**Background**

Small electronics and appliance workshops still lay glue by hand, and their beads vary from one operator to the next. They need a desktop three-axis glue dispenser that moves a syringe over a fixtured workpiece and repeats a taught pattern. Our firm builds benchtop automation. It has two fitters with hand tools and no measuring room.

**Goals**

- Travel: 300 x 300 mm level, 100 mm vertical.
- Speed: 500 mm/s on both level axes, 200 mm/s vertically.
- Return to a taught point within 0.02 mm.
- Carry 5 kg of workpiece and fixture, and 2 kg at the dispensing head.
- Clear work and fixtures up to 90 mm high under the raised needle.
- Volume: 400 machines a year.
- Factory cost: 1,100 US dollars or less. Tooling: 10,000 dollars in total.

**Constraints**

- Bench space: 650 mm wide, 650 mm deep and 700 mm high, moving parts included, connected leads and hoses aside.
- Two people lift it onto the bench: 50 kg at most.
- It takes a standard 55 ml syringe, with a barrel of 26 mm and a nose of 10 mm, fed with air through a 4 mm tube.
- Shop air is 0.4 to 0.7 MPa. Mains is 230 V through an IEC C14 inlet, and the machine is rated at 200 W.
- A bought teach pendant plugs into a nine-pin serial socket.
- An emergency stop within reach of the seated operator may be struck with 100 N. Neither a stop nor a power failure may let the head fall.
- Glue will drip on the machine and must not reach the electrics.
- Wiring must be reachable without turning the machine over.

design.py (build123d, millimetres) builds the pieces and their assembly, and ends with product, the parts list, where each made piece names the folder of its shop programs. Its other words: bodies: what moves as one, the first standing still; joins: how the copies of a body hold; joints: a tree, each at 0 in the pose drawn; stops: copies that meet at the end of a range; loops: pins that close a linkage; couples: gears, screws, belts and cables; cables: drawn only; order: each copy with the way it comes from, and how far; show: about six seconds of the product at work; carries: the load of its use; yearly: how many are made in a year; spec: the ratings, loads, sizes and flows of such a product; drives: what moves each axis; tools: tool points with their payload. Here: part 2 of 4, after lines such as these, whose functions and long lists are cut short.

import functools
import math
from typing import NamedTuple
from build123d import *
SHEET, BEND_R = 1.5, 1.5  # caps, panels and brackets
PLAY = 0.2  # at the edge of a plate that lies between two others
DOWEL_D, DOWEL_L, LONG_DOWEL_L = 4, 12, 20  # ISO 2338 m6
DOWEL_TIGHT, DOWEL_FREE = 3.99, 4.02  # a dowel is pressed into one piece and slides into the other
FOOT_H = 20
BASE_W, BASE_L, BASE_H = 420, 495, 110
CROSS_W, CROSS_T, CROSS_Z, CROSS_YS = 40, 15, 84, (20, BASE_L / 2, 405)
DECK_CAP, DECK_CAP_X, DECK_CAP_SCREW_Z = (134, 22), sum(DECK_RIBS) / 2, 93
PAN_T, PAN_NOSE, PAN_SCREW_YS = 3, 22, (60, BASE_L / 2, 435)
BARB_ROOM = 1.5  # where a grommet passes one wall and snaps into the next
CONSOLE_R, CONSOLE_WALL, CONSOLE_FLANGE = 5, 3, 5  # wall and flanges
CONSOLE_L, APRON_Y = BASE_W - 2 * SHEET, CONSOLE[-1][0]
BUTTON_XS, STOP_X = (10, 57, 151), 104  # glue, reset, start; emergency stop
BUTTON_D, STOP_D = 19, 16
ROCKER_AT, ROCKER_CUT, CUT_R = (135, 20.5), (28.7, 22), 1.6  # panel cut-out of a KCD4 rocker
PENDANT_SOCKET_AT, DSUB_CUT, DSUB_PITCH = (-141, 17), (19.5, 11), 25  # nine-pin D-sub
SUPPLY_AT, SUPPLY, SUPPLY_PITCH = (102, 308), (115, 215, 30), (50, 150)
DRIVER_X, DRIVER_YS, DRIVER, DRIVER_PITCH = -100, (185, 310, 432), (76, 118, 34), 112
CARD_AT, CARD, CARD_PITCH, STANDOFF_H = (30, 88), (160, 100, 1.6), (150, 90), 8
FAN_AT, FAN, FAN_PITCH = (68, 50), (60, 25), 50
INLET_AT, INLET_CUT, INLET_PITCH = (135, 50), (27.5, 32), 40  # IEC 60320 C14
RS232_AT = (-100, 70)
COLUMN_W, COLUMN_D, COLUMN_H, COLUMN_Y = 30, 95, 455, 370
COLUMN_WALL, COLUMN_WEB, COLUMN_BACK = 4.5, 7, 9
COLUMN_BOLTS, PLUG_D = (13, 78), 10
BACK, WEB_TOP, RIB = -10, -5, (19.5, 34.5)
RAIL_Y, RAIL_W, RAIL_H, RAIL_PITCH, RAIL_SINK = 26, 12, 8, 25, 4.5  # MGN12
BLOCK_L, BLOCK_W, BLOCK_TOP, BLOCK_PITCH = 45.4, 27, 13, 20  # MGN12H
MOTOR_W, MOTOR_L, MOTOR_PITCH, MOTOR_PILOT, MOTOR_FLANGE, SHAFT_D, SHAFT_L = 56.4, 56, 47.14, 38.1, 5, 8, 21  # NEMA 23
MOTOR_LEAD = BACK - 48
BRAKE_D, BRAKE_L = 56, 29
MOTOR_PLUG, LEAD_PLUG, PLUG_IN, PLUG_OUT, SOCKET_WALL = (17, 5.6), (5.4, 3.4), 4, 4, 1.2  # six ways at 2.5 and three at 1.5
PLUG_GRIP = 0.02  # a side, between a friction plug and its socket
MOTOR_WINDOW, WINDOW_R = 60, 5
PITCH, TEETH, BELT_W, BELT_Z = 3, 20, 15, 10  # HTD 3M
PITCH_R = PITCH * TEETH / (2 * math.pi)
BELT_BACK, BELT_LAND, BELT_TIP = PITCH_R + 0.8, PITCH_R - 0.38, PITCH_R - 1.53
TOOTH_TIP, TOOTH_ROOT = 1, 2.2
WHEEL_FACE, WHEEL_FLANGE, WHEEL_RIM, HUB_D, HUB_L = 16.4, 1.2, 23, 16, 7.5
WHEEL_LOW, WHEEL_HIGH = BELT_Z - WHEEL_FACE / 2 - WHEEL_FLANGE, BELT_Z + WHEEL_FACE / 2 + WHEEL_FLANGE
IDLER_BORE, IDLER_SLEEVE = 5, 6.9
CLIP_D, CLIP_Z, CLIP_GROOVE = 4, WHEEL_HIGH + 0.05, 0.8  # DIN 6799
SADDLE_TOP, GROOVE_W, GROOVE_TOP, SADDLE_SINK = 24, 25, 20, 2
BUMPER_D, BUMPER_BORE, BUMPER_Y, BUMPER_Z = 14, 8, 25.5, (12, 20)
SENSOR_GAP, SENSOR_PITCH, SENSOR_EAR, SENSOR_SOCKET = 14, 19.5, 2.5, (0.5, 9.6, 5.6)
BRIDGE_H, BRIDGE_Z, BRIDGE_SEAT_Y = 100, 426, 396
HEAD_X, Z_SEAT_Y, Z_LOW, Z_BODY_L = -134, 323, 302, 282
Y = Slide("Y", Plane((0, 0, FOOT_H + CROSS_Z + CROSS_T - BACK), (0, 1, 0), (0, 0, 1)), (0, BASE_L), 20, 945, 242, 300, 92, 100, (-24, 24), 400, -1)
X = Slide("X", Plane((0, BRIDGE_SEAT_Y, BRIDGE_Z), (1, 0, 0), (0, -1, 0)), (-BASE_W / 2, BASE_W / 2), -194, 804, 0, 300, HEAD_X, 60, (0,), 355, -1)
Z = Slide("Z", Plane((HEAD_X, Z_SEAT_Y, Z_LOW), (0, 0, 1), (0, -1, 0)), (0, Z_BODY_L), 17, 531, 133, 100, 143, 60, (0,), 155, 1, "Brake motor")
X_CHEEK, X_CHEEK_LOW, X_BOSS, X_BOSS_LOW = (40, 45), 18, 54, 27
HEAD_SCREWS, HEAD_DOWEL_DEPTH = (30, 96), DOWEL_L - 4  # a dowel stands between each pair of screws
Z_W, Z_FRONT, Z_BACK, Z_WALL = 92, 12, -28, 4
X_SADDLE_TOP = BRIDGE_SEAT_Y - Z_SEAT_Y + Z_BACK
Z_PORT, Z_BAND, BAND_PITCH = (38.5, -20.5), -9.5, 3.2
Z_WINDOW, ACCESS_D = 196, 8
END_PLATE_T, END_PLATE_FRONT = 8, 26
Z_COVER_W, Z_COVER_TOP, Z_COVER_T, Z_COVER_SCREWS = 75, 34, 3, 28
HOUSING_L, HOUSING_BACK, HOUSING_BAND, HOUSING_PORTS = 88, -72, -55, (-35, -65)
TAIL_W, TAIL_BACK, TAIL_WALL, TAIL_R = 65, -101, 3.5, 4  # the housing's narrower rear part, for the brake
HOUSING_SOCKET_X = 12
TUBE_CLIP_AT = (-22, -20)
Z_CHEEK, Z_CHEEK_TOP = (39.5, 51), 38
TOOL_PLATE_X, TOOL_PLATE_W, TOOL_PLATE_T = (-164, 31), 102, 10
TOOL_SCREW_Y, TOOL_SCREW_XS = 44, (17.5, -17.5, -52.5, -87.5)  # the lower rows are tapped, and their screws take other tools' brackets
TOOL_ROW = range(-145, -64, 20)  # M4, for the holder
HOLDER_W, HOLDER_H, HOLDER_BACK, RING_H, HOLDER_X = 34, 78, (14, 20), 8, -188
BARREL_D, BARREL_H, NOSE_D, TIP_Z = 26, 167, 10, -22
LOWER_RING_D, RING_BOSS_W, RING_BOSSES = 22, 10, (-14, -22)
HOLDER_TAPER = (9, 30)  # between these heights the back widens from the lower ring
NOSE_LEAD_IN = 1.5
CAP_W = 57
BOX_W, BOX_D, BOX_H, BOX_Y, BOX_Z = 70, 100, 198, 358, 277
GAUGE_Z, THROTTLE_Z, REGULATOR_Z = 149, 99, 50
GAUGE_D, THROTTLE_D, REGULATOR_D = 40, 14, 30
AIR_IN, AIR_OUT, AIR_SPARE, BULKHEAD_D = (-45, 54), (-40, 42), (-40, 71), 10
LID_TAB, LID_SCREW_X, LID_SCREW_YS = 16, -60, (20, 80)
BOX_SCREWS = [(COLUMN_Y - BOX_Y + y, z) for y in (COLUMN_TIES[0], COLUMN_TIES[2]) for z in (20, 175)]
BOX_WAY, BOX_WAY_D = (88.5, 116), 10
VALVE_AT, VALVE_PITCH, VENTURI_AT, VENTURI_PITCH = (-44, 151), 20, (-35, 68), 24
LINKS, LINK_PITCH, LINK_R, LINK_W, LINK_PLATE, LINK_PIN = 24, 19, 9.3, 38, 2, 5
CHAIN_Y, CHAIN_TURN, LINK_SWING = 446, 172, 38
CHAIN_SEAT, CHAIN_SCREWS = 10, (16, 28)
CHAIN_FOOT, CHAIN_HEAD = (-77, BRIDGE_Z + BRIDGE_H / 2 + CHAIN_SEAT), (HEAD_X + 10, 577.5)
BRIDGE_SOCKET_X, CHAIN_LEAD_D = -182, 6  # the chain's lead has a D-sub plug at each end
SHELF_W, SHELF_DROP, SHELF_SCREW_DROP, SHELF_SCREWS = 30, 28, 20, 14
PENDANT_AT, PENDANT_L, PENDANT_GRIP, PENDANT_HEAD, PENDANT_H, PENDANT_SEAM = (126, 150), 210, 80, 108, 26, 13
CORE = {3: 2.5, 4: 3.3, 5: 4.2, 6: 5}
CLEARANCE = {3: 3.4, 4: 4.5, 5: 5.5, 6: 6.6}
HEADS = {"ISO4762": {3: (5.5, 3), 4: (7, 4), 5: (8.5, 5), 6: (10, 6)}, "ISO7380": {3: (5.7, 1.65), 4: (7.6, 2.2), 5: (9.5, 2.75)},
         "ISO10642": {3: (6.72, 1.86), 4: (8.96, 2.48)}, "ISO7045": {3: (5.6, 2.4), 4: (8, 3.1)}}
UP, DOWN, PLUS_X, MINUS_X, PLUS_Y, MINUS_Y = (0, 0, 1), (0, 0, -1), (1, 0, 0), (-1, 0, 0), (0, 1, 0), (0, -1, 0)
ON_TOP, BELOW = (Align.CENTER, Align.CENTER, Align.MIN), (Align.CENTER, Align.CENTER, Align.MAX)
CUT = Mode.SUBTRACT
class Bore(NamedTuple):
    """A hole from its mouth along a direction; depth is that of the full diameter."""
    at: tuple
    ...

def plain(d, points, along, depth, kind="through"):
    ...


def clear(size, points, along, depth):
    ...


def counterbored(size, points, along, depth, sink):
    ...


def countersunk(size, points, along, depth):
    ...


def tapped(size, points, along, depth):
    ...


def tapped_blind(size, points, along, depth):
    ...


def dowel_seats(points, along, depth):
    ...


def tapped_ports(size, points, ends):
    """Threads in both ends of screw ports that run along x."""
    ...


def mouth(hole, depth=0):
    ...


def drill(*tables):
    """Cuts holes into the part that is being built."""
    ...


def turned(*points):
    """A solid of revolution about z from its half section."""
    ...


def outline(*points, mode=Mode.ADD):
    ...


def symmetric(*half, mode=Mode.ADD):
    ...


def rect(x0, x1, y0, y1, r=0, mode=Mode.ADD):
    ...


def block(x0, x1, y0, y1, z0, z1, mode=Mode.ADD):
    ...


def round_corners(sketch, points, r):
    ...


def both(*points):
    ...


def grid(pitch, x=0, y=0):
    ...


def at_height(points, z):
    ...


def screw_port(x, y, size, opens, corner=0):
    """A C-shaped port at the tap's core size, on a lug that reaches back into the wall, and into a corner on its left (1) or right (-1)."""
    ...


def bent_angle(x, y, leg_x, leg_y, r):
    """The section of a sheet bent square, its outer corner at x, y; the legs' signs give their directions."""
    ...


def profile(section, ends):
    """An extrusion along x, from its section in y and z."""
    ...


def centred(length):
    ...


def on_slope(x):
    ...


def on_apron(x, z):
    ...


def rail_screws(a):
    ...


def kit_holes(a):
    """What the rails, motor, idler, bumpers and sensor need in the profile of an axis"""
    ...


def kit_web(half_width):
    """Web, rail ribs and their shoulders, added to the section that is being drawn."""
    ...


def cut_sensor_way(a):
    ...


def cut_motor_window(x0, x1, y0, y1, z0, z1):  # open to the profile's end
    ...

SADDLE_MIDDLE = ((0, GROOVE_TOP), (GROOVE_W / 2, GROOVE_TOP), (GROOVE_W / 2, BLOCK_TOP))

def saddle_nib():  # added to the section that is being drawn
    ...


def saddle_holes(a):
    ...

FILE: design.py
def x_saddle_section():  # its cheeks reach round the X cover
    with BuildSketch() as section:
        symmetric(*SADDLE_MIDDLE, (X_CHEEK[0] - 0.5, BLOCK_TOP), (X_CHEEK[0] - 0.5, X_CHEEK_LOW), (X_CHEEK[1], X_CHEEK_LOW), (X_CHEEK[1], X_BOSS_LOW), (X_BOSS, X_BOSS_LOW),
                  (X_BOSS, X_SADDLE_TOP), (X_CHEEK[0], X_SADDLE_TOP), (X_CHEEK[0], SADDLE_TOP), (0, SADDLE_TOP))
        saddle_nib()
    return section.sketch


HEAD_DOWEL_HOLES = dowel_seats([(0, y, X_SADDLE_TOP) for y in centred(HEAD_SCREWS[1])], DOWN, HEAD_DOWEL_DEPTH)
X_SADDLE_HOLES = saddle_holes(X) + HEAD_DOWEL_HOLES + tapped_blind(4, at_height(grid(HEAD_SCREWS), X_SADDLE_TOP), DOWN, 10)


def make_x_saddle():
    with BuildPart() as saddle:
        profile(x_saddle_section(), centred(X.saddle_l))
        drill(X_SADDLE_HOLES)
    return saddle.part


# ---------------------------------------------------------------- Z unit

def ribbed_band(z):
    """The five flutes on each flank of the section that is being drawn."""
    for side in (-1, 1):
        for k in range(-2, 3):
            deep = 1.2 if abs(k) == 2 else 0.5
            outline((side * Z_W / 2, z + k * BAND_PITCH - deep), (side * (Z_W / 2 - deep), z + k * BAND_PITCH), (side * Z_W / 2, z + k * BAND_PITCH + deep), mode=CUT)


def z_body_section():
    half = Z_W / 2
    inner = half - Z_WALL
    with BuildSketch() as section:
        rect(-half, half, Z_BACK, Z_FRONT, 0.5)
        rect(-inner, inner, WEB_TOP, Z_FRONT, mode=CUT)
        rect(-inner, inner, Z_BACK + Z_WALL, BACK, mode=CUT)
        kit_web(inner)
        for y, z in both(Z_PORT):
            screw_port(y, z, 4, 180 if y > 0 else 0, 1 if y > 0 else -1)
        ribbed_band(Z_BAND)
    return section.sketch


HEAD_SPOTS = grid(HEAD_SCREWS[::-1], BRIDGE_Z - Z_LOW)
Z_BODY_FIXING = clear(4, at_height(HEAD_SPOTS, Z_BACK + Z_WALL), DOWN, Z_WALL)
Z_BODY_WINDOW = (Z_WINDOW, Z_BODY_L, *centred(MOTOR_WINDOW), Z_BACK, Z_BACK + Z_WALL)
# Reamed through web and rear wall in the set-up that mills the rails' shoulders
Z_BODY_DOWEL_HOLES = plain(DOWEL_FREE, [(BRIDGE_Z - Z_LOW + x, 0, WEB_TOP) for x in centred(HEAD_SCREWS[1])], DOWN, WEB_TOP - Z_BACK, "reamed")
Z_BODY_HOLES = kit_holes(Z) + Z_BODY_FIXING + Z_BODY_DOWEL_HOLES + plain(ACCESS_D, at_height(HEAD_SPOTS, WEB_TOP), DOWN, WEB_TOP - BACK) + tapped_ports(4, both(Z_PORT), Z.ends)


def make_z_body():
    with BuildPart() as body:
        profile(z_body_section(), Z.ends)
        cut_motor_window(*Z_BODY_WINDOW)
        cut_sensor_way(Z)
        drill(Z_BODY_HOLES)
    return body.part


# The end plates and the housing's floor lie level, with y toward the rear from the rails' seat.
def housing_outline(front):
    with BuildSketch() as face:
        symmetric((Z_W / 2, front), (Z_W / 2, -HOUSING_BACK), (TAIL_W / 2, -HOUSING_BACK), (TAIL_W / 2, -TAIL_BACK))
        round_corners(face, both((TAIL_W / 2, -HOUSING_BACK), (TAIL_W / 2, -TAIL_BACK)), TAIL_R)
        round_corners(face, both((Z_W / 2, -HOUSING_BACK)), 0.5)
    return face.sketch


def end_plate_outline():
    tongue, front = Z_COVER_W / 2 - Z_COVER_T - PLAY, Z_COVER_TOP - Z_COVER_T
    with BuildSketch() as face:
        symmetric((0, -front), (tongue, -front), (tongue, 3 - END_PLATE_FRONT), (Z_W / 2, 3 - END_PLATE_FRONT), (Z_W / 2, -Z_BACK), (0, -Z_BACK))
        round_corners(face, both((tongue, 3 - END_PLATE_FRONT)), 3.5)
    return face.sketch


HOUSING_SPOTS = both(*[(Z_PORT[0] + 0.5, -z) for z in HOUSING_PORTS])
END_PLATE_FIXING = counterbored(4, at_height(both((Z_PORT[0], -Z_PORT[1])), END_PLATE_T), DOWN, END_PLATE_T, 4.2)
TOP_PLATE_FIXING = counterbored(3, at_height(HOUSING_SPOTS, END_PLATE_T), DOWN, END_PLATE_T, 3.2)
BOTTOM_PLATE_HOLES = END_PLATE_FIXING + tapped_blind(3, [(x, Z_COVER_T - Z_COVER_TOP, END_PLATE_T / 2) for x in centred(Z_COVER_SCREWS)], PLUS_Y, 7)
TOP_PLATE_HOLES = BOTTOM_PLATE_HOLES + TOP_PLATE_FIXING + tapped(4, [(*TUBE_CLIP_AT, END_PLATE_T)], DOWN, END_PLATE_T)


def make_z_top_plate():
    with BuildPart() as plate:
        extrude(end_plate_outline(), amount=END_PLATE_T)
        extrude(housing_outline(-Z_BACK), amount=END_PLATE_T)
        drill(TOP_PLATE_HOLES)
    return plate.part


def make_z_bottom_plate():
    with BuildPart() as plate:
        extrude(end_plate_outline(), amount=END_PLATE_T)
        drill(BOTTOM_PLATE_HOLES)
    return plate.part


def z_cover_section():
    half, under = Z_COVER_W / 2, Z_COVER_TOP - Z_COVER_T
    with BuildSketch() as section:
        symmetric((0, Z_COVER_TOP), (half, Z_COVER_TOP), (half, END_PLATE_FRONT), (half - Z_COVER_T, END_PLATE_FRONT), (half - Z_COVER_T, under), (0, under))
        round_corners(section, both((half, Z_COVER_TOP)), 2)
    return section.sketch


Z_COVER_ENDS = (-END_PLATE_T, Z_BODY_L + END_PLATE_T)
Z_COVER_HOLES = clear(3, at_height(grid((Z_BODY_L + END_PLATE_T, Z_COVER_SCREWS), Z_BODY_L / 2), Z_COVER_TOP), DOWN, Z_COVER_T)


def make_z_cover():
    with BuildPart() as cover:
        profile(z_cover_section(), Z_COVER_ENDS)
        drill(Z_COVER_HOLES)
    return cover.part


def housing_section():
    half = Z_W / 2
    with BuildSketch() as section:
        add(housing_outline(-Z_BACK), rotation=180)
        round_corners(section, both((half, Z_BACK)), 0.5)
        rect(Z_WALL - half, half - Z_WALL, HOUSING_BACK + Z_WALL, Z_BACK, mode=CUT)
        rect(*centred(TAIL_W - 2 * TAIL_WALL), TAIL_BACK + Z_WALL, Z_BACK, 1, CUT)
        for y, z in HOUSING_SPOTS:
            screw_port(y, -z, 3, 180 if y > 0 else 0, (1 if y > 0 else -1) * (-z == HOUSING_PORTS[1]))
        ribbed_band(HOUSING_BAND)
    return section.sketch


HOUSING_Z = Z_LOW + Z_BODY_L - HOUSING_L
SHELF_Z = CHAIN_HEAD[1] - CHAIN_SEAT
SHELF_AT = (CHAIN_HEAD[0] - sum(CHAIN_SCREWS) / 2, Z_SEAT_Y - TAIL_BACK, SHELF_Z)
HOUSING_REAR_SPOTS = [(SHELF_Z - SHELF_SCREW_DROP - HOUSING_Z, HEAD_X - SHELF_AT[0] + x) for x in centred(SHELF_SCREWS)] + [(HOUSING_SOCKET_X, y) for y in centred(DSUB_PITCH)]
HOUSING_HOLES = tapped_ports(3, [(y, -z) for y, z in HOUSING_SPOTS], (0, HOUSING_L)) + tapped(3, at_height(HOUSING_REAR_SPOTS, TAIL_BACK), UP, Z_WALL)


def make_motor_housing():
    with BuildPart() as housing:
        profile(housing_section(), (0, HOUSING_L))
        with BuildSketch(Plane.XY.offset(TAIL_BACK)):  # for the chain lead's socket
            with Locations((HOUSING_SOCKET_X, 0)):
                RectangleRounded(*DSUB_CUT, CUT_R, rotation=90)
        extrude(amount=Z_WALL, mode=CUT)
        drill(HOUSING_HOLES)
    return housing.part


FLOOR_HOLES = clear(3, at_height(HOUSING_SPOTS, 0), UP, SHEET)


def make_housing_floor():
    with BuildPart() as floor:
        extrude(housing_outline(PLAY - Z_BACK), amount=SHEET)
        drill(FLOOR_HOLES)
    return floor.part


SHELF_L = CHAIN_Y + LINK_W / 2 - SHELF_AT[1]
SHELF_FIXING = clear(3, [(x, SHEET, -SHELF_SCREW_DROP) for x in centred(SHELF_SCREWS)], MINUS_Y, SHEET)
SHELF_HOLES = clear(3, [(x, CHAIN_Y - SHELF_AT[1], 0) for x in centred(CHAIN_SCREWS[1] - CHAIN_SCREWS[0])], DOWN, SHEET)


def make_chain_bracket():
    with BuildPart() as bracket:
        profile(bent_angle(0, 0, SHELF_L, -SHELF_DROP, BEND_R), centred(SHELF_W))
        drill(SHELF_FIXING, SHELF_HOLES)
    return bracket.part


def z_saddle_section():
    with BuildSketch() as section:
        symmetric(*SADDLE_MIDDLE, (Z_CHEEK[1], BLOCK_TOP), (Z_CHEEK[1], Z_CHEEK_TOP), (Z_CHEEK[0], Z_CHEEK_TOP), (Z_CHEEK[0], SADDLE_TOP), (0, SADDLE_TOP))
        saddle_nib()
    return section.sketch


Z_SADDLE_HOLES = saddle_holes(Z) + tapped_blind(5, [(x, y, Z_CHEEK_TOP) for x in TOOL_SCREW_XS[:2] for y in (-TOOL_SCREW_Y, TOOL_SCREW_Y)], DOWN, 9.5)


def make_z_saddle():
    with BuildPart() as saddle:
        profile(z_saddle_section(), centred(Z.saddle_l))
        drill(Z_SADDLE_HOLES)
    return saddle.part


TOOL_PLATE_SPOTS = counterbored(5, [(x, y, TOOL_PLATE_T) for x in TOOL_SCREW_XS for y in (-TOOL_SCREW_Y, TOOL_SCREW_Y)], DOWN, TOOL_PLATE_T, 5.5)
TOOL_PLATE_FIXING = TOOL_PLATE_SPOTS[:4]
TOOL_PLATE_SPARE = [hole._replace(d=CORE[5], thread=5, thread_depth=TOOL_PLATE_T) for hole in TOOL_PLATE_SPOTS[4:]]
TOOL_PLATE_HOLES = TOOL_PLATE_FIXING + TOOL_PLATE_SPARE + tapped(4, [(x, 0, TOOL_PLATE_T) for x in TOOL_ROW], DOWN, TOOL_PLATE_T)
TOOL_PLATE_R = 2


def make_tool_plate():
    with BuildPart() as plate:
        with BuildSketch():
            rect(*TOOL_PLATE_X, *centred(TOOL_PLATE_W), TOOL_PLATE_R)
        extrude(amount=TOOL_PLATE_T)
        drill(TOOL_PLATE_HOLES)
    return plate.part


def holder_ring(k):
    """The lower (0) or the upper (1) ring, seen from above."""
    r = (LOWER_RING_D, HOLDER_W)[k] / 2
    with BuildSketch() as face:
        Circle(r)
        rect(-r, r, 0, HOLDER_BACK[1])
        rect(*centred(RING_BOSS_W), RING_BOSSES[k], 0, 1)
        fillet([v for v in face.vertices() if abs(abs(v.X) - RING_BOSS_W / 2) < 0.01 and abs(math.hypot(v.X, v.Y) - r) < 0.01], 3.5)
    return face.sketch


RING_ZS, RING_BORES = (0, HOLDER_H - RING_H), (NOSE_D + PLAY, BARREL_D + PLAY)
HOLDER_FIXING = countersunk(4, [(0, HOLDER_BACK[0], x - HOLDER_X) for x in TOOL_ROW[:2]], PLUS_Y, HOLDER_BACK[1] - HOLDER_BACK[0])
HOLDER_CLAMPS = [hole for z, y, d in zip(RING_ZS, RING_BOSSES, RING_BORES) for hole in tapped(4, [(0, y, z + RING_H / 2)], PLUS_Y, -y - d / 2 + 1)]
HOLDER_BORES = plain(RING_BORES[0], [(0, 0, 0)], UP, RING_H) + plain(RING_BORES[1], [(0, 0, HOLDER_H)], DOWN, RING_H)
HOLDER_LEAD_IN = [Bore((0, 0, RING_H), DOWN, RING_BORES[0], RING_H, head=RING_BORES[0] + 2 * NOSE_LEAD_IN)]
HOLDER_EDGE = ((LOWER_RING_D / 2, 0), (LOWER_RING_D / 2, HOLDER_TAPER[0]), (HOLDER_W / 2, HOLDER_TAPER[1]), (HOLDER_W / 2, HOLDER_H))


def make_syringe_holder():
    with BuildPart() as holder:
        with BuildSketch(Plane.XZ.offset(-HOLDER_BACK[1])):
            symmetric(*HOLDER_EDGE)
        extrude(amount=HOLDER_BACK[1] - HOLDER_BACK[0])
        for k, z in enumerate(RING_ZS):
            extrude(Plane.XY.offset(z) * holder_ring(k), amount=RING_H, dir=UP)
        drill(HOLDER_BORES, HOLDER_LEAD_IN, HOLDER_FIXING, HOLDER_CLAMPS)
    return holder.part


# ---------------------------------------------------------------- air box

FOLD, RELIEF = SHEET + BEND_R, 2 * SHEET + BEND_R  # from an outer corner to the end of its bend, and of its relief
BOX_FRONT_HOLES = [hole for d, z in ((GAUGE_D, GAUGE_Z), (THROTTLE_D, THROTTLE_Z), (REGULATOR_D, REGULATOR_Z)) for hole in plain(d + 2 * PLAY, [(-BOX_W / 2, 0, z)], PLUS_Y, SHEET)]
BOX_FIXING = clear(4, [(-SHEET, y, z) for y, z in BOX_SCREWS], PLUS_X, SHEET)
BOX_REAR_HOLES = clear(3, [(VALVE_AT[0] + k, BOX_D, VALVE_AT[1]) for k in centred(VALVE_PITCH)] + [(VENTURI_AT[0], BOX_D, VENTURI_AT[1] + k) for k in centred(VENTURI_PITCH)], MINUS_Y, SHEET)
BOX_LID_HOLES = [hole for z, along in ((0, UP), (BOX_H, DOWN)) for hole in clear(3, [(LID_SCREW_X, y, z) for y in LID_SCREW_YS], along, SHEET)]
BOX_WAY_HOLE = plain(BOX_WAY_D + BARB_ROOM, [(0, *BOX_WAY)], MINUS_X, SHEET)  # one grommet lines it and the column's hole
BOX_HOLES = (BOX_FRONT_HOLES + BOX_FIXING + BOX_REAR_HOLES + BOX_LID_HOLES
             + plain(BULKHEAD_D + 2 * PLAY, [(*AIR_IN, 0)], UP, SHEET) + plain(BULKHEAD_D + 2 * PLAY, at_height([AIR_OUT, AIR_SPARE], BOX_H), DOWN, SHEET))
BOX_SEAM = SHEET + 0.5


def make_air_box():
    with BuildPart() as box:
        block(-SHEET, 0, FOLD, BOX_D - FOLD, FOLD, BOX_H - FOLD)
        for y, inward in ((0, 1), (BOX_D, -1)):  # front and rear
            extrude(Plane.XY.offset(FOLD) * bent_angle(0, y, -BOX_W, inward * RELIEF, BEND_R), amount=BOX_H - 2 * FOLD, dir=UP)
            block(-BOX_W, -RELIEF, y, y + inward * SHEET, 0, BOX_H)
        for z, inward in ((0, 1), (BOX_H, -1)):  # bottom and top
            extrude(Plane.XZ.offset(-FOLD) * bent_angle(0, z, -BOX_W, inward * RELIEF, BEND_R), amount=BOX_D - 2 * FOLD, dir=PLUS_Y)
            block(-BOX_W, -RELIEF, BOX_SEAM, BOX_D - BOX_SEAM, z, z + inward * SHEET)
        drill(BOX_HOLES, BOX_WAY_HOLE)
    return box.part


LID_HOLES = [hole for z, along in ((SHEET, UP), (BOX_H - SHEET, DOWN)) for hole in plain(4.2, [(LID_SCREW_X, y, z) for y in LID_SCREW_YS], along, SHEET, "reamed")]  # for M3 clinch nuts


def make_air_box_lid():
    with BuildPart() as lid:
        for z, inward in ((SHEET, 1), (BOX_H - SHEET, -1)):
            extrude(Plane.XZ.offset(-BOX_SEAM) * bent_angle(-BOX_W, z, LID_TAB, inward * (BOX_H / 2 - SHEET), BEND_R), amount=BOX_D - 2 * BOX_SEAM, dir=PLUS_Y)
        drill(LID_HOLES)
    return lid.part


CARD_HOLES = plain(3.2, at_height(grid(CARD_PITCH), CARD[2]), DOWN, CARD[2])


def make_motion_card():
    with BuildPart() as card:
        Box(*CARD, align=ON_TOP)
        drill(CARD_HOLES)
    return card.part


# ---------------------------------------------------------------- bought parts, to their catalogue sizes

def rod(d, z0, z1, mode=Mode.ADD):
    with Locations((0, 0, (z0 + z1) / 2)):
        Cylinder(d / 2, abs(z1 - z0), mode=mode)


def hexagon(flats, z0, z1, mode=Mode.ADD):
    with BuildSketch() as face:
        RegularPolygon(flats / 2, 6, major_radius=False)
    extrude(Plane.XY.offset(z0) * face.sketch, amount=z1 - z0, dir=UP, mode=mode)


def threaded(size, points, along, depth):
    return [Bore(at, along, size, depth, "flat", size, depth) for at in points]


def screw_size(bought):
    standard, size = bought.split()
    return standard, *map(int, size[1:].split("x"))


@functools.cache
def make_screw(bought):
    standard, d, length = screw_size(bought)
    head, h = HEADS.get(standard, {}).get(d, (d, 0))
    top = 0 if standard == "ISO10642" else h
    with BuildPart() as screw:
        if standard == "ISO10642":
            add(turned((0, 0), (head / 2, 0), (d / 2, -h), (d / 2, -length), (0, -length)))
        elif standard in ("ISO7380", "ISO7045"):
            with BuildSketch(Plane.XZ):
                with BuildLine():
                    rim, crown = (head / 2, h * (0.15 if standard == "ISO7380" else 0.45)), (0.23 * head, h)
                    Polyline(crown, (0, h), (0, -length), (d / 2, -length), (d / 2, 0), (head / 2, 0), rim)
                    RadiusArc(rim, crown, -0.5 * head)
                make_face()
            revolve(axis=Axis.Z)
        else:
            rod(d, -length, 0)
            if h:
                rod(head, 0, h)
        if standard == "ISO7045":
            block(*centred(0.75 * d), *centred(0.2 * d), h / 3, h, CUT)
            block(*centred(0.2 * d), *centred(0.75 * d), h / 3, h, CUT)
        else:
            hexagon(d * {"ISO4762": 0.8, "ISO4026": 0.5}.get(standard, 0.62), top - 0.4 * d, top, CUT)
    return screw.part


def make_nut(flats, d, h):
    with BuildPart() as nut:
        hexagon(flats, 0, h)
        rod(d, 0, h, CUT)
    return nut.part


def make_ring_nut(outer, d, h, notches=12):
    with BuildPart() as nut:
        rod(outer, 0, h)
        with PolarLocations(outer / 2, notches):
            rod(outer / 12, 0, h, CUT)
        rod(d, 0, h, CUT)
    return nut.part


def make_lock_nut(flats, d, h, over_all):
    with BuildPart() as nut:
        hexagon(flats, 0, h)
        rod(flats - 0.4, h, over_all)
        rod(d, 0, over_all, CUT)
    return nut.part


def make_clinch_nut(d, shank, body, h):
    return turned((d / 2, -0.9), (shank / 2, -0.9), (shank / 2, 0), (body / 2, 0), (body / 2, h), (d / 2, h))


def make_dowel(length):
    with BuildPart() as dowel:
        rod(DOWEL_D, 0, length)
        chamfer(dowel.edges().filter_by(GeomType.CIRCLE), 0.4)
    return dowel.part


def keyed_body(size, length):
    """Two corners are cut off, so that a plug goes in one way round."""
    w, h = size[0] / 2, size[1] / 2
    with BuildPart() as body:
        with BuildSketch():
            symmetric((w, -h), (w, h - 1), (w - 1, h))
        extrude(amount=length)
    return body.part


def keyed_socket(place, size):
    """A socket on the unit that is being built; place is the floor that the plug stops on."""
    hollow = keyed_body([side - 2 * PLUG_GRIP for side in size], PLUG_IN)
    with Locations(place):
        block(*centred(size[0] + 2 * SOCKET_WALL), *centred(size[1] + 2 * SOCKET_WALL), -1, PLUG_IN)
        add(hollow, mode=CUT)


def make_keyed_plug(size):
    return keyed_body(size, PLUG_IN + PLUG_OUT)


def make_slot_nut():
    with BuildPart() as nut:
        with BuildSketch(Plane.YZ):
            symmetric((0, 0.9), (2.95, 0.9), (2.95, 0), (5.3, 0), (5.3, -3.2), (3.5, -5), (0, -5))
        extrude(amount=7.5, both=True)
        rod(5, -5, 1, CUT)
    return nut.part


def snap_shank(d, wall):
    """The hollow shank of a plug or bush; two barbed fingers catch behind the wall."""
    end = -wall - 2.5
    rod(d - PLAY, end, 0)
    with BuildSketch(Plane.XZ) as barbs:
        symmetric((d / 2 + 0.4, -wall), (d / 2 - 0.3, end))
    extrude(barbs.sketch, amount=1.2, both=True)
    rod(d - 1.8, end, 0, CUT)
    for y in (-1.6, 1.6):
        block(-d, d, y - 0.4, y + 0.4, end, end + 6.5, CUT)


def make_cable_bush(d, wall):
    with BuildPart() as bush:
        rod(d + 3, 0, 1)
        rod(d - 1.8, 0, 1, CUT)
        snap_shank(d, wall)
    return bush.part


def make_plug():
    with BuildPart() as plug:
        add(turned((0, 1.5), (4, 1.4), (6.5, 1), (6.5, 0), (0, 0)))
        snap_shank(PLUG_D, COLUMN_WALL)
    return plug.part


FOOT_SEAT = 5.6


def make_foot():
    return turned((3.2, 0), (19, 0), (16.3, 2 - FOOT_H), (14.5, -FOOT_H), (6.5, -FOOT_H), (6.5, -FOOT_SEAT), (3.2, -FOOT_SEAT))


def rail_section(play):
    w, waist = RAIL_W / 2 + play, 5 + play
    with BuildSketch() as section:
        symmetric((w, 0), (w, 3.6), (waist, 4.6), (waist, 5.4), (w, 6.4), (w, RAIL_H + play))
    return section.sketch


def rail_holes(a):
    return [Bore((x, 0, RAIL_H), DOWN, 3.5, RAIL_H, head=6, sink=RAIL_SINK) for x in rail_screws(a)]


def make_rail(a):
    with BuildPart() as rail:
        profile(rail_section(0), centred(a.rail_l))
        drill(rail_holes(a))
    return rail.part


BLOCK_THREADS = threaded(3, at_height(grid((BLOCK_PITCH, BLOCK_PITCH)), BLOCK_TOP), DOWN, 3.5)


def make_guide_block():
    with BuildPart() as guide:
        block(*centred(32.4), *centred(BLOCK_W), 3, BLOCK_TOP)
        block(*centred(BLOCK_L), *centred(BLOCK_W - 0.8), 3, BLOCK_TOP - 0.5)  # end caps with wipers
        extrude(Plane.YZ * rail_section(0.05), amount=BLOCK_L / 2, both=True, mode=CUT)
        drill(BLOCK_THREADS)
    return guide.part


MOTOR_HOLES = plain(5.1, at_height(grid((MOTOR_PITCH, MOTOR_PITCH)), -MOTOR_FLANGE), UP, MOTOR_FLANGE)
SHAFT_FLAT, SHAFT_IN = SHAFT_D / 2 - 0.5, 45
MOTOR_SOCKET = Plane((-MOTOR_W / 2, 0, MOTOR_LEAD - BACK), PLUS_Y, MINUS_X).location


def make_motor():
    with BuildPart() as motor:
        Box(MOTOR_W, MOTOR_W, MOTOR_L, align=BELOW)
        chamfer(motor.edges().filter_by(Axis.Z), 2)
        with BuildSketch(Plane.XY.offset(-MOTOR_FLANGE)):  # room for the screws' heads
            with GridLocations(MOTOR_W + 5, MOTOR_W + 5, 2, 2):
                RectangleRounded(24, 24, 4.8)
        extrude(amount=-MOTOR_L, mode=CUT)
        rod(MOTOR_PILOT, 0, 1.6)
        rod(SHAFT_D + 0.1, -SHAFT_IN, 2, CUT)
        keyed_socket(MOTOR_SOCKET, MOTOR_PLUG)
        drill(MOTOR_HOLES)
    return motor.part


def make_brake():
    with BuildPart() as brake:
        rod(BRAKE_D, -MOTOR_L - BRAKE_L, -MOTOR_L)
        chamfer(brake.edges().sort_by(Axis.Z)[0], 1)
    return brake.part

def make_motor_shaft():
    with BuildPart() as shaft:
        rod(SHAFT_D, 0.1 - SHAFT_IN, SHAFT_L)
        chamfer(shaft.edges().sort_by(Axis.Z)[-1], 0.4)
        block(SHAFT_FLAT, SHAFT_D, -SHAFT_D, SHAFT_D, 2, SHAFT_L, CUT)
    return shaft.part


HUB_Z = WHEEL_LOW - HUB_L / 2
PULLEY_THREADS = threaded(3, [(HUB_D / 2, 0, HUB_Z)], MINUS_X, HUB_D / 2 - 3) + threaded(3, [(0, HUB_D / 2, HUB_Z)], MINUS_Y, HUB_D / 2 - 3)


def toothed_wheel():
    """Teeth and flanges of the wheel that is being built."""
    with BuildSketch() as teeth:
        Circle(BELT_LAND)
        with PolarLocations(BELT_LAND, TEETH):
            outline((0.1, 1.15), (-1.3, 0.5), (-1.3, -0.5), (0.1, -1.15), mode=CUT)
    extrude(Plane.XY.offset(BELT_Z) * teeth.sketch, amount=WHEEL_FACE / 2, both=True)
    rod(WHEEL_RIM, WHEEL_LOW, WHEEL_LOW + WHEEL_FLANGE)
    rod(WHEEL_RIM, WHEEL_HIGH - WHEEL_FLANGE, WHEEL_HIGH)


def make_pulley():
    with BuildPart() as pulley:
        toothed_wheel()
        rod(HUB_D, WHEEL_LOW - HUB_L, WHEEL_LOW)
        rod(SHAFT_D, WHEEL_LOW - HUB_L, WHEEL_HIGH, CUT)
        drill(PULLEY_THREADS)
    return pulley.part


def make_idler():  # with the outer rings of its two bearings
    with BuildPart() as idler:
        toothed_wheel()
        rod(IDLER_SLEEVE + 0.1, WHEEL_LOW, WHEEL_HIGH, CUT)
        for z in (WHEEL_LOW, WHEEL_HIGH):  # the shields lie back from the faces
            rod(9.6, z - 0.3, z + 0.3, CUT)
    return idler.part


def make_idler_sleeve():  # the two inner rings and the spacer between them
    return turned((IDLER_BORE / 2, WHEEL_LOW), (IDLER_SLEEVE / 2, WHEEL_LOW), (IDLER_SLEEVE / 2, WHEEL_HIGH), (IDLER_BORE / 2, WHEEL_HIGH))


def make_belt(a):
    span = a.motor - a.idler

    def point(s, r):  # s along the pitch line, clockwise from the top of the idler
        side, s = (1, s) if s < a.belt / 2 else (-1, s - a.belt / 2)
        turn = max(0, s - span) / PITCH_R
        return span / 2 + side * (min(s, span) - span / 2 + r * math.sin(turn)), side * r * math.cos(turn)

    tooth = ((-TOOTH_ROOT / 2, BELT_LAND), (-TOOTH_TIP / 2, BELT_TIP), (TOOTH_TIP / 2, BELT_TIP), (TOOTH_ROOT / 2, BELT_LAND))
    with BuildPart() as belt:
        with BuildSketch():
            SlotCenterPoint((span / 2, 0), (span, 0), 2 * BELT_BACK)
            outline(*[point((k + 0.5) * PITCH + s, r) for k in range(a.belt // PITCH) for s, r in tooth], mode=CUT)
        extrude(amount=BELT_W / 2, both=True)
    return belt.part


def make_e_clip():
    with BuildPart() as clip:
        with BuildSketch():
            Circle(4.5)
            Circle(CLIP_D / 2, mode=CUT)
            rect(0, 5, -1.7, 1.7, mode=CUT)
        extrude(amount=0.7)
    return clip.part


def make_bumper():
    return turned((BUMPER_BORE / 2, BUMPER_Z[0]), (BUMPER_D / 2, BUMPER_Z[0]), (BUMPER_D / 2, BUMPER_Z[1]), (BUMPER_BORE / 2, BUMPER_Z[1]))


SENSOR_HOLES = plain(3.2, [(x, 0, SENSOR_EAR) for x in centred(SENSOR_PITCH)], DOWN, SENSOR_EAR)
SENSOR_PLUG = Plane(SENSOR_SOCKET, UP, MINUS_X).location


def make_sensor():
    with BuildPart() as sensor:
        with BuildSketch():
            SlotOverall(26, 6.5)
        extrude(amount=SENSOR_EAR)
        block(-3.5, 3.5, -6.7, 6.7, 0, 14)
        block(-3.5, 3.5, -2.5, 2.5, 5, 14, CUT)
        keyed_socket(SENSOR_PLUG, LEAD_PLUG)
        drill(SENSOR_HOLES)
    return sensor.part


def tabs(points, z, length, width=2.8):
    for x, y in points:
        block(x - 0.4, x + 0.4, y - width / 2, y + width / 2, z - length, z)


BUTTON_BACK, STOP_BACK, ROCKER_BACK, DSUB_BACK, INLET_BACK = 37, 34, 26, 9, 32  # to the ends of their tabs
ROCKER_POLES = [[(x, y) for x in (10, 0)] for y in (5.5, -5.5)]  # the two tabs of each pole
INLET_TABS = ((-7, 3), (7, 3), (0, 7))


def make_button():
    with BuildPart() as button:
        add(turned((0, 1), (7.4, 1), (7.4, 2), (10, 2), (11, 1), (11, 0), (BUTTON_D / 2, 0), (BUTTON_D / 2, -16), (8.5, -16), (8.5, -30), (0, -30)))
        tabs(both((3, 0)), -30, BUTTON_BACK - 30)
    return button.part


def make_button_cap():
    return turned((0, 1), (7.2, 1), (7.2, 2.1), (6.9, 2.3), (0, 2.3))


def make_stop():
    with BuildPart() as stop:
        add(turned((0, 7), (10, 7), (11, 6), (11, 0), (STOP_D / 2, 0), (STOP_D / 2, -11), (7.7, -11), (7.7, -28), (0, -28)))
        tabs(grid((7, 7)), -28, STOP_BACK - 28)
    return stop.part


def make_stop_head():
    with BuildPart() as head:
        rod(30, 11, 23)
        fillet(head.edges().sort_by(Axis.Z)[-1], 6)
        fillet(head.edges().sort_by(Axis.Z)[0], 1.5)
        rod(14, 7, 11)
        with BuildSketch(Plane.XY.offset(23)):  # arrows: it turns to release
            for start in (0, 120, 240):
                SlotArc(CenterArc((0, 0), 7, start, 70), 1.2)
        extrude(amount=-0.5, mode=CUT)
    return head.part


def make_rocker_housing():
    with BuildPart() as housing:
        with BuildSketch():
            RectangleRounded(31, 25, 1)
        extrude(amount=2.2)
        with BuildSketch():
            Rectangle(ROCKER_CUT[0] - 0.3, ROCKER_CUT[1] - 0.3)
        extrude(amount=-17)
        with BuildSketch(Plane.XZ):  # snap wedges
            symmetric((ROCKER_CUT[0] / 2 + 0.5, -CONSOLE_WALL), (ROCKER_CUT[0] / 2 - 0.2, -11))
        extrude(amount=4.5, both=True)
        block(-11.2, 11.2, -8.2, 8.2, -2, 2.2, CUT)
        tabs(ROCKER_POLES[0] + ROCKER_POLES[1], -17, ROCKER_BACK - 17, 6.3)
    return housing.part


def make_rocker():
    with BuildPart() as rocker:
        with BuildSketch(Plane.XZ):
            outline((-11, -2), (11, -2), (11, 6), (0, 3), (-11, 2.5))
        extrude(amount=8, both=True)
    return rocker.part


def d_shape(grow):
    with BuildSketch() as face:
        symmetric((8.7 + grow, 3.9 + grow), (7.3 + grow, -3.9 - grow))
        fillet(face.vertices(), 2)
    return face.sketch


def make_dsub_shell():
    with BuildPart() as shell:
        with BuildSketch():
            RectangleRounded(31, 12.5, 1)
        extrude(amount=1)
        extrude(d_shape(0.4), amount=6, dir=UP)
        extrude(d_shape(1), amount=DSUB_BACK, dir=DOWN)
        extrude(Plane.XY.offset(1) * d_shape(0), amount=5, dir=UP, mode=CUT)
        drill(plain(3.1, [(x, 0, 1) for x in centred(DSUB_PITCH)], DOWN, 1))
    return shell.part


def make_dsub_insert():
    with BuildPart() as insert:
        extrude(Plane.XY.offset(1) * d_shape(0.02), amount=5.3, dir=UP)
        drill(plain(1.1, [(2.77 * (k - 2), 1.42, 6.3) for k in range(5)] + [(2.77 * (k - 1.5), -1.42, 6.3) for k in range(4)], DOWN, 4))
    return insert.part


def make_jack_screw():
    with BuildPart() as jack:
        hexagon(4.75, 0, 5)
        rod(3, -6, 0)
        rod(2.4, 1, 5, CUT)
    return jack.part


HOOD, HOOD_Z, HOOD_OUTLET = (34, 15), (6.3, 18), (22, 0, 12)


def make_chain_lead_plug():
    with BuildPart() as plug:
        with BuildSketch(Plane.XY.offset(HOOD_Z[0])):
            RectangleRounded(*HOOD, 2)
        extrude(amount=HOOD_Z[1] - HOOD_Z[0])
        with Locations(Location(HOOD_OUTLET, (0, 90, 0))):
            rod(CHAIN_LEAD_D + 3, -6, 0)
        extrude(Plane.XY.offset(HOOD_Z[0]) * d_shape(0.8), amount=4.8, dir=DOWN)
        extrude(Plane.XY.offset(HOOD_Z[0]) * d_shape(0.4 - PLUG_GRIP), amount=4.8, dir=DOWN, mode=CUT)
        with Locations(*both((DSUB_PITCH / 2, 0))):
            rod(2.4, 3, HOOD_Z[0])
            rod(5, HOOD_Z[1] - 1, HOOD_Z[1], CUT)
    return plug.part


INLET_HOLES = countersunk(3, [(x, 0, 3) for x in centred(INLET_PITCH)], DOWN, 3)


def make_inlet():
    with BuildPart() as inlet:
        with BuildSketch():
            RectangleRounded(31, 36, 2)
            SlotOverall(50, 10)
        extrude(amount=3)
        with BuildSketch():
            RectangleRounded(INLET_CUT[0] - 0.4, INLET_CUT[1] - 0.4, 2)
        extrude(amount=-24)
        with BuildSketch(Plane.XY.offset(3)):
            symmetric((12.3, -3.3), (12.3, 8.3), (7.3, 13.3))
        extrude(amount=-16.5, mode=CUT)
        block(-12, 12, -14.5, -6, 2.5, 3, CUT)  # fuse drawer
        for x, y in INLET_TABS:
            block(x - 1, x + 1, y - 2, y + 2, -13.5, 1.5)
        tabs(INLET_TABS, -24, INLET_BACK - 24, 4.8)
        drill(INLET_HOLES)
    return inlet.part


FAN_HOLES = plain(4.3, at_height(grid((FAN_PITCH, FAN_PITCH)), 0), UP, FAN[1])


def make_fan():
    with BuildPart() as fan:
        with BuildSketch():
            RectangleRounded(FAN[0], FAN[0], 4)
            Circle(28.5, mode=CUT)
        extrude(amount=FAN[1])
        block(-29, 29, -2, 2, 0, 2)
        block(-2, 2, -29, 29, 0, 2)
        rod(26, 0, FAN[1] - 2)
        with PolarLocations(19.5, 7), Locations(Location((0, 0, 13), (40, 0, 0))):
            Box(15, 1, 16)
        drill(FAN_HOLES)
    return fan.part


SUPPLY_THREADS = threaded(4, at_height(grid(SUPPLY_PITCH), 0), UP, 4)
SUPPLY_TERMINALS = {name: (40 - 9.5 * k, 2 - SUPPLY[1] / 2, 14) for k, name in enumerate(("L", "N", "PE", "-V", "-V'", "+V", "+V'"))}


def make_supply():
    front = -SUPPLY[1] / 2
    with BuildPart() as supply:
        Box(*SUPPLY, align=ON_TOP)
        block(2 - SUPPLY[0] / 2, SUPPLY[0] / 2 - 2, front, front + 16, 4, SUPPLY[2], CUT)
        block(-22, 45, front + 2, front + 16, 4, 24)  # terminal strip under its cover
        with Locations((0, 8, SUPPLY[2])), GridLocations(14, 46, 7, 4):
            Box(5, 38, 2, mode=CUT)
        drill(SUPPLY_THREADS)
    return supply.part


DRIVER_HOLES = clear(3, [(0, y, 4) for y in centred(DRIVER_PITCH)], DOWN, 4)
DRIVER_PLUGS, DRIVER_PLUG_X, DRIVER_PLUG_Z = {"step": (-28, 24), "power": (10, 11), "motor": (32, 21)}, DRIVER[0] / 2 + 9, 20


def make_driver():
    with BuildPart() as driver:
        Box(*DRIVER[:2], 4, align=ON_TOP)
        Box(DRIVER[0], DRIVER[1] - 14, DRIVER[2], align=ON_TOP)
        with Locations((0, 0, 7)), GridLocations(7, 1, 10, 1):  # heat sink
            Box(4.5, DRIVER[1], 6, mode=CUT)
        drill(DRIVER_HOLES)
    return driver.part


def make_driver_plugs():
    with BuildPart() as plugs:
        block(DRIVER[0] / 2, DRIVER[0] / 2 + 1, -42, 44, DRIVER_PLUG_Z - 6, DRIVER_PLUG_Z + 6)
        for y, width in DRIVER_PLUGS.values():
            block(DRIVER[0] / 2, DRIVER_PLUG_X, y - width / 2, y + width / 2, DRIVER_PLUG_Z - 6, DRIVER_PLUG_Z + 9)
    return plugs.part


STANDOFF_THREAD = threaded(3, [(0, 0, STANDOFF_H)], DOWN, 6)


def make_standoff():
    with BuildPart() as standoff:
        hexagon(5.5, 0, STANDOFF_H)
        rod(3, -4, 0)
        drill(STANDOFF_THREAD)
    return standoff.part


TAG_T, TAG_L, EARTH_NUT, EARTH_WASHER = 0.75, 17, 3.2, 0.5


def make_toothed_washer():
    return make_ring_nut(8, 4.3, EARTH_WASHER)


def make_ring_terminal():
    with BuildPart() as terminal:
        rod(8, 0, TAG_T)
        block(0, 8, -1.5, 1.5, 0, TAG_T)
        with Locations(Location((0, 0, 2.1), (0, 90, 0))):
            rod(4.2, 7, TAG_L)
        rod(4.3, 0, TAG_T, CUT)
    return terminal.part


CLIP_T, CLIP_REACH = 2.4, 10


def make_tube_clip():
    with BuildPart() as clip:
        with BuildSketch(Plane.XZ):
            rect(-5, CLIP_REACH, 0, CLIP_T)
            with Locations((CLIP_REACH, 3.3)):
                Circle(3.3)
                Circle(2.1, mode=CUT)
        extrude(amount=5, both=True)
        rod(4.4, 0, CLIP_T, CUT)
    return clip.part


def link_plates(x, way, y):
    """A pair of side plates with their eyes at x; they reach along way toward the link's middle."""
    with BuildSketch() as plate:
        with Locations((x, 0)):
            Circle(LINK_R)
        rect(x, x + way * 14, -LINK_R, LINK_R)
        with Locations((x + way * LINK_PITCH, 0)):
            Circle(LINK_R + 0.2, mode=CUT)
    for side in (-1, 1):
        extrude(Plane.XZ.offset(side * (y - LINK_PLATE / 2)) * plate.sketch, amount=LINK_PLATE / 2 - 0.05, both=True)


def link_eyes():
    link_plates(0, 1, LINK_W / 2)
    with Locations(Rot(90, 0, 0)):
        rod(LINK_PIN + 0.1, *centred(LINK_W), CUT)


def link_pins(x):
    link_plates(x, -1, LINK_W / 2 - LINK_PLATE)
    with Locations(*[Location((x, 0, 0), (side * 90, 0, 0)) for side in (-1, 1)]):
        rod(LINK_PIN, LINK_W / 2 - LINK_PLATE - 0.1, LINK_W / 2)


LINK_INNER = LINK_W - 4 * LINK_PLATE - 0.2


def make_chain_link():  # z points to the inside of the bend
    with BuildPart() as link:
        link_eyes()
        link_pins(LINK_PITCH)
        for side, lid in ((-1, 0.4), (1, 3.2)):
            block(6.5, LINK_PITCH - 6.5, *centred(LINK_W - 0.1), side * 7.8, side * LINK_R)
            block(lid, LINK_PITCH - lid, *centred(LINK_INNER), side * 7.8, side * LINK_R)
    return link.part


def chain_end_holes(way):
    return [Bore((way * x, 0, 3 - CHAIN_SEAT), DOWN, CLEARANCE[3], 3, head=HEADS["ISO10642"][3][0]) for x in CHAIN_SCREWS]


def chain_end_flange(y):
    """The flange of an end link, with its ribs; the pin is at x = 0 and the flange toward -x."""
    block(-36, -10, -y, y, -CHAIN_SEAT, 3 - CHAIN_SEAT)
    for side in (-1, 1):  # comb that the leads are tied to
        block(-36, -32, side * 6, side * 9, -CHAIN_SEAT, 2)
    with BuildSketch() as rib:
        outline((-36, -CHAIN_SEAT), (-10, -CHAIN_SEAT), (-5, -6), (-5, LINK_R), (-13, LINK_R), (-36, 4 - CHAIN_SEAT))
    for side in (-1, 1):
        extrude(Plane.XZ.offset(side * (y - LINK_PLATE / 2)) * rib.sketch, amount=LINK_PLATE / 2 - 0.05, both=True)
    drill(chain_end_holes(-1))


def make_chain_foot():
    with BuildPart() as foot:
        link_pins(0)
        chain_end_flange(LINK_W / 2 - LINK_PLATE)
    return foot.part


def make_chain_head():
    with BuildPart() as head:
        link_plates(0, -1, LINK_W / 2)
        chain_end_flange(LINK_W / 2)
        with Locations(Rot(90, 0, 0)):
            rod(LINK_PIN + 0.1, *centred(LINK_W), CUT)
    return head.part


BORE_D, PISTON_Z, CAP_TOP = 22.6, 146, BARREL_H + 26


def make_barrel():
    with BuildPart() as barrel:
        add(turned((1.2, -9), (2, -9), (2.2, -2), (NOSE_D / 2, -2), (NOSE_D / 2, RING_H), (9, RING_H), (BARREL_D / 2, RING_H + 5), (BARREL_D / 2, BARREL_H), (BORE_D / 2, BARREL_H),
                   (BORE_D / 2, RING_H + 6), (1.2, RING_H + 1)))
        with BuildSketch(Plane.XY.offset(BARREL_H)):
            Circle(22)
            Rectangle(44, BARREL_D + 1, mode=Mode.INTERSECT)
            Circle(BORE_D / 2, mode=CUT)
        extrude(amount=-3)
    return barrel.part


def make_piston():
    r = BORE_D / 2
    return turned((0, PISTON_Z - 12), (r, PISTON_Z - 8), (r, PISTON_Z + 4), (r - 1, PISTON_Z + 4), (r - 1, PISTON_Z - 7), (0, PISTON_Z - 10.5))


def make_tip():  # 6 % Luer seat
    return turned((2.2, -2), (3.6, -2), (3.2, -9), (0.7, TIP_Z), (0.4, TIP_Z), (2, -9))


def make_air_cap():
    top = BARREL_H
    with BuildPart() as cap:
        with BuildSketch(Plane.XZ):  # a bow with a hook at each end, which turns under the barrel's flange
            symmetric((0, top + 10), (14, top + 8), (CAP_W / 2 - 2, top + 4), (CAP_W / 2, top + 1), (CAP_W / 2, top - 6), (17, top - 6), (17, top - 3), (22.5, top - 3), (22.5, top), (0, top))
        extrude(amount=11, both=True)
        with BuildSketch(Plane.XY.offset(top - 6)):
            SlotOverall(CAP_W, 22)
        extrude(amount=16, mode=Mode.INTERSECT)
        add(turned((0, top - 12), (BORE_D / 2, top - 12), (BORE_D / 2, top), (14, top), (13, top + 7), (5, top + 12), (4.2, CAP_TOP - 9), (5, CAP_TOP - 8), (5, CAP_TOP - 6),
                   (3, CAP_TOP - 5), (3, CAP_TOP), (0, CAP_TOP)))
        rod(2, top - 12, CAP_TOP, CUT)
        rod(4, top + 12, CAP_TOP, CUT)
    return cap.part


THUMB_L = 16


def make_thumbscrew():
    with BuildPart() as screw:
        rod(9, 0, 4.5)
        with PolarLocations(4.5, 12):
            rod(0.9, 0, 4.5, CUT)
        rod(4, -THUMB_L, 0)
    return screw.part


FITTING_L, FITTING_THREAD, TEE_Z, BULKHEAD, COUPLER_L, BLANK_THREAD = 16, 4, 8, (-15, 20), 32, 7


def air_ports(points, along):
    return threaded(5, points, along, FITTING_THREAD + 1)


GAUGE_PORTS = air_ports([(0, -7, -30)], PLUS_Y)
THROTTLE_PORTS = air_ports([(0, 5.5, -23), (0, -5.5, -23)], UP)  # in, out
REGULATOR_PORTS = air_ports([(-14, 20, -38), (15, 20, -27)], MINUS_Y)  # out, gauge
REGULATOR_INLET = air_ports([(AIR_IN[0] + BOX_W / 2, 0, TEE_Z - AIR_IN[1])], UP)
VALVE_PORTS = air_ports([(-9, -13.5, 11), (9, -13.5, 11)], PLUS_Y) + air_ports([(4, 4, 22)], DOWN)  # P, R, A
VENTURI_PORTS = air_ports([(0, 13, 16)], DOWN) + air_ports([(0, 21, 11)], MINUS_Y)  # pressure, vacuum
VALVE_THREADS = threaded(3, [(x, 0, 0) for x in centred(VALVE_PITCH)], UP, 6)
VALVE_PLUG = Plane((28, -12, 10.5), PLUS_X, MINUS_Y).location
VENTURI_THREADS = threaded(3, [(0, y, 0) for y in centred(VENTURI_PITCH)], UP, 6)


def make_gauge():
    with BuildPart() as gauge:
        add(turned((0, 1), (18, 1), (18, 6), (20.5, 6), (22, 4.5), (22, 0), (GAUGE_D / 2, 0), (GAUGE_D / 2, -22), (0, -22)))
        block(-7, 7, -7, 7, -37, -22)
        rod(1.5, 1, 3.5)  # spindle
        drill(GAUGE_PORTS)
    return gauge.part


def make_gauge_dial():
    with BuildPart() as dial:
        add(turned((1, 1), (18, 1), (18, 2), (1, 2)))
        with BuildSketch(Plane.XY.offset(2)):  # ticks, a tenth of a megapascal apart
            with PolarLocations(14.5, 11, -45, 270, endpoint=True):
                Rectangle(3.5, 0.6)
        extrude(amount=-0.3, mode=CUT)
    return dial.part


def make_gauge_hand():
    with BuildPart() as hand:
        with BuildSketch(Plane.XY.offset(2.5).rotated((0, 0, 135))):
            symmetric((1, -6), (0.3, 12.5))
            Circle(2.2)
            Circle(0.75, mode=CUT)
        extrude(amount=1)
    return hand.part


def make_throttle():
    with BuildPart() as throttle:
        block(-9, 9, -12, 12, -23, -SHEET)
        rod(THROTTLE_D, -SHEET, 5)
        rod(6, 5, 14)
        drill(THROTTLE_PORTS)
    return throttle.part


def make_throttle_knob():
    with BuildPart() as knob:
        rod(13, 8, 18)
        chamfer(knob.edges().sort_by(Axis.Z)[-1], 0.8)
        with PolarLocations(6.5, 12):
            rod(0.9, 8, 18, CUT)
        rod(6, 8, 14, CUT)
    return knob.part


def make_regulator():
    with BuildPart() as regulator:
        block(-20, 20, -20, 20, TEE_Z - AIR_IN[1], -6)
        rod(36, -6, -SHEET)
        rod(REGULATOR_D, -SHEET, 8)
        rod(20, 8, 28)
        drill(REGULATOR_PORTS, REGULATOR_INLET)
    return regulator.part


def make_regulator_knob():
    with BuildPart() as knob:
        add(turned((0, 28), (10, 28), (10, 8), (14, 8), (12.7, 33), (11.5, 35), (0, 35)))
        with PolarLocations(15.3, 8):
            rod(6, 14, 35, CUT)
    return knob.part


def make_valve():
    with BuildPart() as valve:
        block(-16.5, 16.5, -13.5, 13.5, 0, 22)
        block(16.5, 39, -12, 12, 1, 21)  # coil
        keyed_socket(VALVE_PLUG, LEAD_PLUG)
        drill(VALVE_PORTS, VALVE_THREADS)
    return valve.part


def make_venturi():
    with BuildPart() as venturi:
        block(-8, 8, -21, 21, 0, 16)
        with Locations(Location((0, 0, 8), (90, 0, 0))):
            rod(9, 21, 35)  # silencer
        drill(VENTURI_PORTS, VENTURI_THREADS)
    return venturi.part


def make_fitting():
    with BuildPart() as fitting:
        hexagon(9, 0, 6)
        rod(8.5, 6, FITTING_L - 2)
        rod(7, FITTING_L - 2, FITTING_L)
        rod(5, -FITTING_THREAD, 0)
        rod(2, -FITTING_THREAD, 4, CUT)
        rod(4, 4, FITTING_L, CUT)
    return fitting.part


def make_tee():
    with BuildPart() as tee:
        hexagon(8, 0, TEE_Z)
        rod(5, -FITTING_THREAD, 0)
        with Locations(Location((0, 0, TEE_Z), (90, 0, 0))):
            rod(10, -FITTING_L, FITTING_L)
            rod(4, -FITTING_L, FITTING_L, CUT)
        rod(2, -FITTING_THREAD, TEE_Z, CUT)
    return tee.part


def make_bulkhead():
    with BuildPart() as bulkhead:
        hexagon(12, 0, 5)
        rod(BULKHEAD_D, BULKHEAD[0] + 3, BULKHEAD[1] - 3)
        rod(7.5, *BULKHEAD)
        rod(4, *BULKHEAD, CUT)
    return bulkhead.part


def make_air_inlet():
    with BuildPart() as inlet:
        hexagon(13, 0, 6)
        rod(BULKHEAD_D, BULKHEAD[0] + 3, COUPLER_L - 3)
        rod(13, 9, COUPLER_L - 7)  # the coupler's sleeve
        rod(7.5, BULKHEAD[0], COUPLER_L)
        rod(4, BULKHEAD[0], COUPLER_L, CUT)
    return inlet.part


def make_blanking_plug():  # closes the place of a second outlet
    with BuildPart() as plug:
        rod(18, 0, 1.5)
        hexagon(13, 1.5, 6)
        rod(BULKHEAD_D, -BLANK_THREAD, 0)
    return plug.part


def pendant_outline():
    grip, head = PENDANT_GRIP / 2, PENDANT_HEAD / 2
    with BuildSketch() as face:
        symmetric((grip - 2, 0), (grip + 3, 40), (grip - 4, 95), (head, 138), (head - 2, PENDANT_L))
        round_corners(face, both((grip - 2, 0), (head - 2, PENDANT_L)), 22)
        round_corners(face, both((grip + 3, 40), (grip - 4, 95), (head, 138)), 60)
    return face.sketch


def make_pendant_back():
    with BuildPart() as back:
        extrude(pendant_outline(), amount=PENDANT_SEAM, dir=UP)
        fillet(back.faces().sort_by(Axis.Z)[0].edges(), 6)
        with BuildSketch(Plane.XY.offset(7)):  # hanging loop
            rect(-16, 16, PENDANT_L - 4, PENDANT_L + 14, 6)
            rect(-11, 11, PENDANT_L + 1, PENDANT_L + 9, 3, CUT)
        extrude(amount=5)
    return back.part


KEYPAD, DISPLAY, FACE_SINK = (-30, 30, 18, 126), (-36, 36, 136, 192), 1


def make_pendant_face():
    with BuildPart() as face:
        extrude(Plane.XY.offset(PENDANT_SEAM) * pendant_outline(), amount=PENDANT_H - PENDANT_SEAM, dir=UP)
        fillet(face.faces().sort_by(Axis.Z)[-1].edges(), 5)
        for window in (KEYPAD, DISPLAY):
            block(*window, PENDANT_H - FACE_SINK, PENDANT_H, CUT)
    return face.part


def make_pendant_keys():
    with BuildPart() as keys:
        block(*KEYPAD, PENDANT_H - FACE_SINK, PENDANT_H - 0.5)
        with BuildSketch(Plane.XY.offset(PENDANT_H - 0.5)):
            with Locations(*[(14 * (k % 4 - 1.5), 26 + 13 * (k // 4)) for k in range(28)], (-18, 117), (0, 117), (18, 117)):
                Rectangle(11, 9)
        extrude(amount=1.5)
    return keys.part


def make_pendant_display():
    with BuildPart() as display:
        block(*DISPLAY, PENDANT_H - FACE_SINK, PENDANT_H - 0.2)
    return display.part


def make_pendant_plug():
    with BuildPart() as plug:
        with BuildSketch():
            RectangleRounded(31, 11, 1)
        extrude(amount=1)
        extrude(d_shape(0.4), amount=5, dir=UP)
        extrude(Plane.XY.offset(1) * d_shape(0), amount=4, dir=UP, mode=CUT)
    return plug.part


# ---------------------------------------------------------------- where the pieces lie

def seats(place, holes):
    """Where the screws of these holes bear."""
    return [place * mouth(hole, hole.sink) for hole in holes]


def turned_over(place, holes):
    """The same, from the holes' far side."""
    return [place * mouth(hole, hole.depth) * FLIP for hole in holes]


def facing(at, normal, x_dir=None):
    return Plane(origin=at, x_dir=x_dir, z_dir=normal).location


FLIP = Rot(0, 180, 0)
BASE = Pos(0, 0, FOOT_H)
SIDES = {hand: facing((hand * BASE_W / 2, 0, FOOT_H), UP, PLUS_Y) for hand in (1, -1)}
COLUMNS = {hand: Pos(hand * BASE_W / 2, COLUMN_Y, FOOT_H) for hand in (1, -1)}
CROSSES = [BASE * Pos(0, y, CROSS_Z) for y in CROSS_YS]
CAPS = [BASE * Plane.YZ.offset(x).location for x in (CONSOLE_L / 2, -BASE_W / 2)]
Y_ENDS = [Y.frame * Plane.YZ.offset(x).location for x in (BASE_L, -SHEET)]
REAR = BASE * Plane.XZ.offset(-BASE_L - SHEET).location
ON_PAN = BASE * Pos(0, 0, PAN_T)
CARD_PLACE = ON_PAN * Pos(*CARD_AT, STANDOFF_H)
SUPPLY_PLACE = ON_PAN * Pos(*SUPPLY_AT, 0)
DRIVERS = [ON_PAN * Pos(DRIVER_X, y, 0) for y in DRIVER_YS]
BUTTONS, STOP, ROCKER = [BASE * on_slope(x) for x in BUTTON_XS], BASE * on_slope(STOP_X), BASE * on_apron(*ROCKER_AT)
DECK_CAPS = [REAR * Pos(x, 0, -SHEET) for x in centred(2 * DECK_CAP_X)]
CHAIN_SOCKETS = [Pos(BRIDGE_SOCKET_X, CHAIN_Y, BRIDGE_Z + BRIDGE_H / 2), facing((HEAD_X, Z_SEAT_Y - TAIL_BACK, HOUSING_Z + HOUSING_SOCKET_X), PLUS_Y, MINUS_X)]
SOCKETS = [BASE * on_apron(*PENDANT_SOCKET_AT), REAR * Pos(*RS232_AT, 0) * FLIP, *CHAIN_SOCKETS]
